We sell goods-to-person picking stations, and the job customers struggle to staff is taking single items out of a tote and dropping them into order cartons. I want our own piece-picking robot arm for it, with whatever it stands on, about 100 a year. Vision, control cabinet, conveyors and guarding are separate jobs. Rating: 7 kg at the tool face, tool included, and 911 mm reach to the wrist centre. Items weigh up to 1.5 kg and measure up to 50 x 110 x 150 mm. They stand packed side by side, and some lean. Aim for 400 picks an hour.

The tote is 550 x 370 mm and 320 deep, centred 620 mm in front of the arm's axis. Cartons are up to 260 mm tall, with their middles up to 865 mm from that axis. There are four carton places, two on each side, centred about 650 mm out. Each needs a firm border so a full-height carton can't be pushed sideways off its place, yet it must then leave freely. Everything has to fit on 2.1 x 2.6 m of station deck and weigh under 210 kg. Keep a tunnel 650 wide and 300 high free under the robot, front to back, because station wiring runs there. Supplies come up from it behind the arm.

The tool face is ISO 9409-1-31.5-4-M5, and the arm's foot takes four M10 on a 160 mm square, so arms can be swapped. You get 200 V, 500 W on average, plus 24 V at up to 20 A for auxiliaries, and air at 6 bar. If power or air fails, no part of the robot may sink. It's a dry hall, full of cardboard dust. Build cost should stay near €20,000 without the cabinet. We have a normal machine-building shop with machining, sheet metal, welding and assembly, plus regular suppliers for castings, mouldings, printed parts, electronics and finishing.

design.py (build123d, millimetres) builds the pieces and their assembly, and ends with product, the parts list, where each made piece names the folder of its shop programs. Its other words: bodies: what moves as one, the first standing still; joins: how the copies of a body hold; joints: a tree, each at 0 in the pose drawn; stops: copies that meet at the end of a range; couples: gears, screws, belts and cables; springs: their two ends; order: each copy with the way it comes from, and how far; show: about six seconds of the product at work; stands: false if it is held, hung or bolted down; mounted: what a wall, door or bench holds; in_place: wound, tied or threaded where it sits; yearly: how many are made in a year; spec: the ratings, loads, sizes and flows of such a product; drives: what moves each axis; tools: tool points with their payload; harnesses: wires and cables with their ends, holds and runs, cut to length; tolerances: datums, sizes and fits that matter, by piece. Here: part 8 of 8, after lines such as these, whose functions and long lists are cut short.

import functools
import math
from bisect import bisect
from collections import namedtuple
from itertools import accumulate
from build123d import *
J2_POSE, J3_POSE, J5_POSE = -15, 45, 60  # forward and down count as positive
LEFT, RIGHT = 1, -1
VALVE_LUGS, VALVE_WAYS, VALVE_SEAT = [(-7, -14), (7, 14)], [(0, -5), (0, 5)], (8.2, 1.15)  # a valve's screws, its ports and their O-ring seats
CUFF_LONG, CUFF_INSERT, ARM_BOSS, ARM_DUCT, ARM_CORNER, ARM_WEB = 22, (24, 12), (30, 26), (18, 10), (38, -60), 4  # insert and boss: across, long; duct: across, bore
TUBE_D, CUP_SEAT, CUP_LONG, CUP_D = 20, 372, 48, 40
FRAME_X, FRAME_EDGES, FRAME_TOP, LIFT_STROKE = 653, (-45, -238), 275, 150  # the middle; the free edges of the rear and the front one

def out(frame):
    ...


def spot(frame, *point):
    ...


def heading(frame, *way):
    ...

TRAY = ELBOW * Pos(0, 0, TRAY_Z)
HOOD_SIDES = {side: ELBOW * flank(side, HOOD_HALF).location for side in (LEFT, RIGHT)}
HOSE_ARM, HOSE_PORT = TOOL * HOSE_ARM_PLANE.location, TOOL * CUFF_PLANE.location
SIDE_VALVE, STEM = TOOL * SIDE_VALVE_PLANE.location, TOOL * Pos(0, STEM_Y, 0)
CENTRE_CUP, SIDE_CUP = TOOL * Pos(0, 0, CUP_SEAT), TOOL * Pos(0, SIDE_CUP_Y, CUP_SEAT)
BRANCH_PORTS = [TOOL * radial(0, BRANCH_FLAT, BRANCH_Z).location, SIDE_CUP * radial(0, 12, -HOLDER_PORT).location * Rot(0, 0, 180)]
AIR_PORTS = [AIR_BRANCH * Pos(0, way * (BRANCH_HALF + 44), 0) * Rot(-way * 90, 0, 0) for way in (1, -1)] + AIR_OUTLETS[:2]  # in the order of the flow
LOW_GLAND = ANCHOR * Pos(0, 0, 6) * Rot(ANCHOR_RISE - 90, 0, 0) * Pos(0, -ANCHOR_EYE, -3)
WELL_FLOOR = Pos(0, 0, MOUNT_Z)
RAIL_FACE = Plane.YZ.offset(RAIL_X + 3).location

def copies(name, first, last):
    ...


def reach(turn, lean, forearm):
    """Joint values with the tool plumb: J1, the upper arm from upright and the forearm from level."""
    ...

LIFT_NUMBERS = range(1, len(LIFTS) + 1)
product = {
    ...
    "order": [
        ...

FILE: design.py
        {"group": "gland wall", "steps": [
            {"put": ["Gland wall-1"]},
            {"put": [*copies("Clinch nut", 11, 12)], "from": (0, 0, -1), "travel": 10},
            {"put": [*copies("Cable gland", 1, 4)], "from": (1, 0, 0), "travel": 15},
            {"put": [*copies("Cable gland nut", 1, 4)], "from": (-1, 0, 0), "travel": 12},
        ]},
        {"put": ["@gland wall"], "from": (0, 0, 1), "travel": 100},
        {"put": ["Air rail-1"], "from": (0, 0, 1), "travel": 100},
        {"put": [*copies("Deck fitting screw", 1, 4)], "from": out(WELL_FLOOR), "travel": 16},
        {"put": [*copies("Deck fitting screw", 5, 6)], "from": out(WELL_FLOOR), "travel": 16},
        {"put": ["Cable duct-1"], "path": [(25, 0, 10), (0, 0, 260)]},
        {"put": [*copies("Deck fitting screw", 7, 8)], "from": out(WELL_FLOOR), "travel": 16},
        {"group": "conduit anchor", "steps": [
            {"put": ["Conduit anchor-1"]},
            {"put": ["Conduit gland-1"], "from": out(LOW_GLAND), "travel": 20},
            {"put": ["Gland nut-2"], "from": -out(LOW_GLAND), "travel": 20},
        ]},
        {"put": ["@conduit anchor"], "from": (0, 0, 1), "travel": 150},
        {"put": [*copies("Deck fitting screw", 9, 10)], "from": out(WELL_FLOOR), "travel": 16},
        {"group": "box floor", "steps": [
            {"put": ["Box floor-1"]},
            {"put": [*copies("Clinch nut", 13, 16)], "from": (0, 0, -1), "travel": 10},
            {"put": [*copies("Clinch nut", 17, 18)], "from": (1, 0, 0), "travel": 10},
            {"put": [*copies("Clinch nut", 19, 20)], "from": (-1, 0, 0), "travel": 10},
        ]},
        {"put": ["@box floor"], "from": (0, 0, 1), "travel": 60},
        {"put": [*copies("Box screw", 1, 4)], "from": (0, 0, 1), "travel": 16},
        {"put": ["Power supply-1"], "from": (0, 0, 1), "travel": 60},
        {"put": ["IO module-1"], "from": (0, 0, 1), "travel": 60},
        {"put": [*copies("Box screw", 5, 8)], "from": (0, 0, 1), "travel": 16},
        {"group": "air units", "steps": [
            {"put": ["Branch module-1"]},
            {"put": ["Filter regulator-1"], "from": (0, -1, 0), "travel": 15},
            {"put": ["Shut-off valve-1"], "from": (0, 1, 0), "travel": 15},
            {"put": ["Pressure gauge-1"], "from": (-1, 0, 0), "travel": 15},
            {"put": ["Pressure switch-1"], "from": (0, 0, 1), "travel": 15},
        ]},
        {"put": ["@air units"], "from": (0, 0, 1), "travel": 120},
        {"put": [*copies("Air unit screw", 1, 4)], "from": out(RAIL_FACE), "travel": 22},
        {"put": ["Air distributor-1"], "from": (0, 0, 1), "travel": 60},
        {"put": [*copies("Distributor screw", 1, 2)], "from": (0, 0, 1), "travel": 68},
        {"put": [*copies("Air port plug", 2, 3)], "from": (0, -1, 0), "travel": 12},
        *({"put": [f"Hose fitting-{k}"], "from": out(port), "travel": 15} for k, port in enumerate(AIR_PORTS, 2)),
        {"group": "hood", "steps": [
            {"put": ["Hood-1"]},
            {"put": ["Hood pane-1"], "from": -out(HOOD_SIDES[LEFT]), "travel": 20},
            {"put": ["Hood pane-2"], "from": -out(HOOD_SIDES[RIGHT]), "travel": 20},
        ]},
        {"put": ["@hood"], "path": [out(TRAY) * 32, heading(TRAY, 50, 0, 90)]},
        {"put": [*copies("Hood screw, thread lock", 1, 2)], "from": out(HOOD_SIDES[LEFT]), "travel": 16},
        {"put": [*copies("Hood screw, thread lock", 3, 4)], "from": out(HOOD_SIDES[RIGHT]), "travel": 16},
        {"put": ["Yellow box-1"], "from": (0, 0, 1), "travel": 110},
        {"put": [*copies("Box screw", 9, 10)], "from": (-1, 0, 0), "travel": 16},
        {"put": [*copies("Box screw", 11, 12)], "from": (1, 0, 0), "travel": 16},
        {"put": ["Tote-1"], "from": (0, 0, 1), "travel": 330},
        {"put": [*copies("Order carton", 1, 2)], "from": (0, 0, 1), "travel": 420},
        {"put": ["Small order carton-1"], "from": (0, 0, 1), "travel": 420},
        {"put": ["Goods-1"], "from": (0, 0, 1), "travel": 330},
    ],
    "show": [
        {"move": reach(0, 16, 20), "seconds": 0.9},
        {"move": reach(0, 48, 59.5), "seconds": 0.7},
        {"move": reach(0, 50.75, 61.6), "seconds": 0.4},
        {"move": reach(0, 51.85, 62.45) | {"cup slide": 10, "side cup slide": 10}, "seconds": 0.2},
        {"move": reach(0, 50.75, 61.6) | {"cup slide": 0, "side cup slide": 0}, "seconds": 0.2},
        {"move": reach(0, 16, 12), "seconds": 0.8},
        {"move": reach(25, 24, 5) | {"J4": 35, "J6": 190}, "seconds": 0.8},
        {"move": reach(60, 58, 7) | {"J4": 0, "J6": 90}, "seconds": 0.9},
        {"move": reach(60, 78, 28), "seconds": 0.6},
        {"move": reach(60, 56, 5), "seconds": 0.6},
        {"move": reach(20, 10, 12) | {"J4": -25, "J6": -180}, "seconds": 0.9},
        {"move": reach(0, J2_POSE, J2_POSE + J3_POSE) | {"J4": 0, "J6": 0} | {f"lift {k}": LIFT_STROKE - 5 for k in LIFT_NUMBERS}, "seconds": 1.3},
        {"move": {f"lift {k}": 0 for k in LIFT_NUMBERS}, "seconds": 1.3},
    ],
    "stands": False,
    "mounted": [*copies("Foot plate", 1, 4), *copies("Post foot", 1, 4), "Tote-1", *copies("Order carton", 1, 2), "Small order carton-1"],  # tote and cartons only stand on the station's conveyors
    "spec": {"grams": 186000, "volts": 200, "watts": 500, "mates": [["Tool flange-1", "PCD 31.5"], ["Base-1", "holes 160"]],
             "flows": [{"of": "air", "bar": 0.75, "in": spot(CENTRE_CUP, 0, 0, CUP_LONG - 3), "out": spot(HOSE_PORT, 0, 0, CUFF_LONG - 5), "bore": 7},
                       {"of": "air", "bar": 0.75, "in": spot(SIDE_CUP, 0, 0, CUP_LONG - 3), "out": spot(BRANCH_PORTS[1], 0, 18, 13), "bore": 4},
                       {"of": "air", "bar": 0.75, "in": spot(BRANCH_PORTS[0], 0, 18, 13), "out": spot(SIDE_VALVE, *VALVE_WAYS[1], 2), "bore": 4},
                       {"of": "air", "bar": 0.75, "in": spot(SIDE_VALVE, *VALVE_WAYS[0], 2), "out": spot(HOSE_PORT, 0, 0, CUFF_LONG - 5), "bore": 4}]},
}
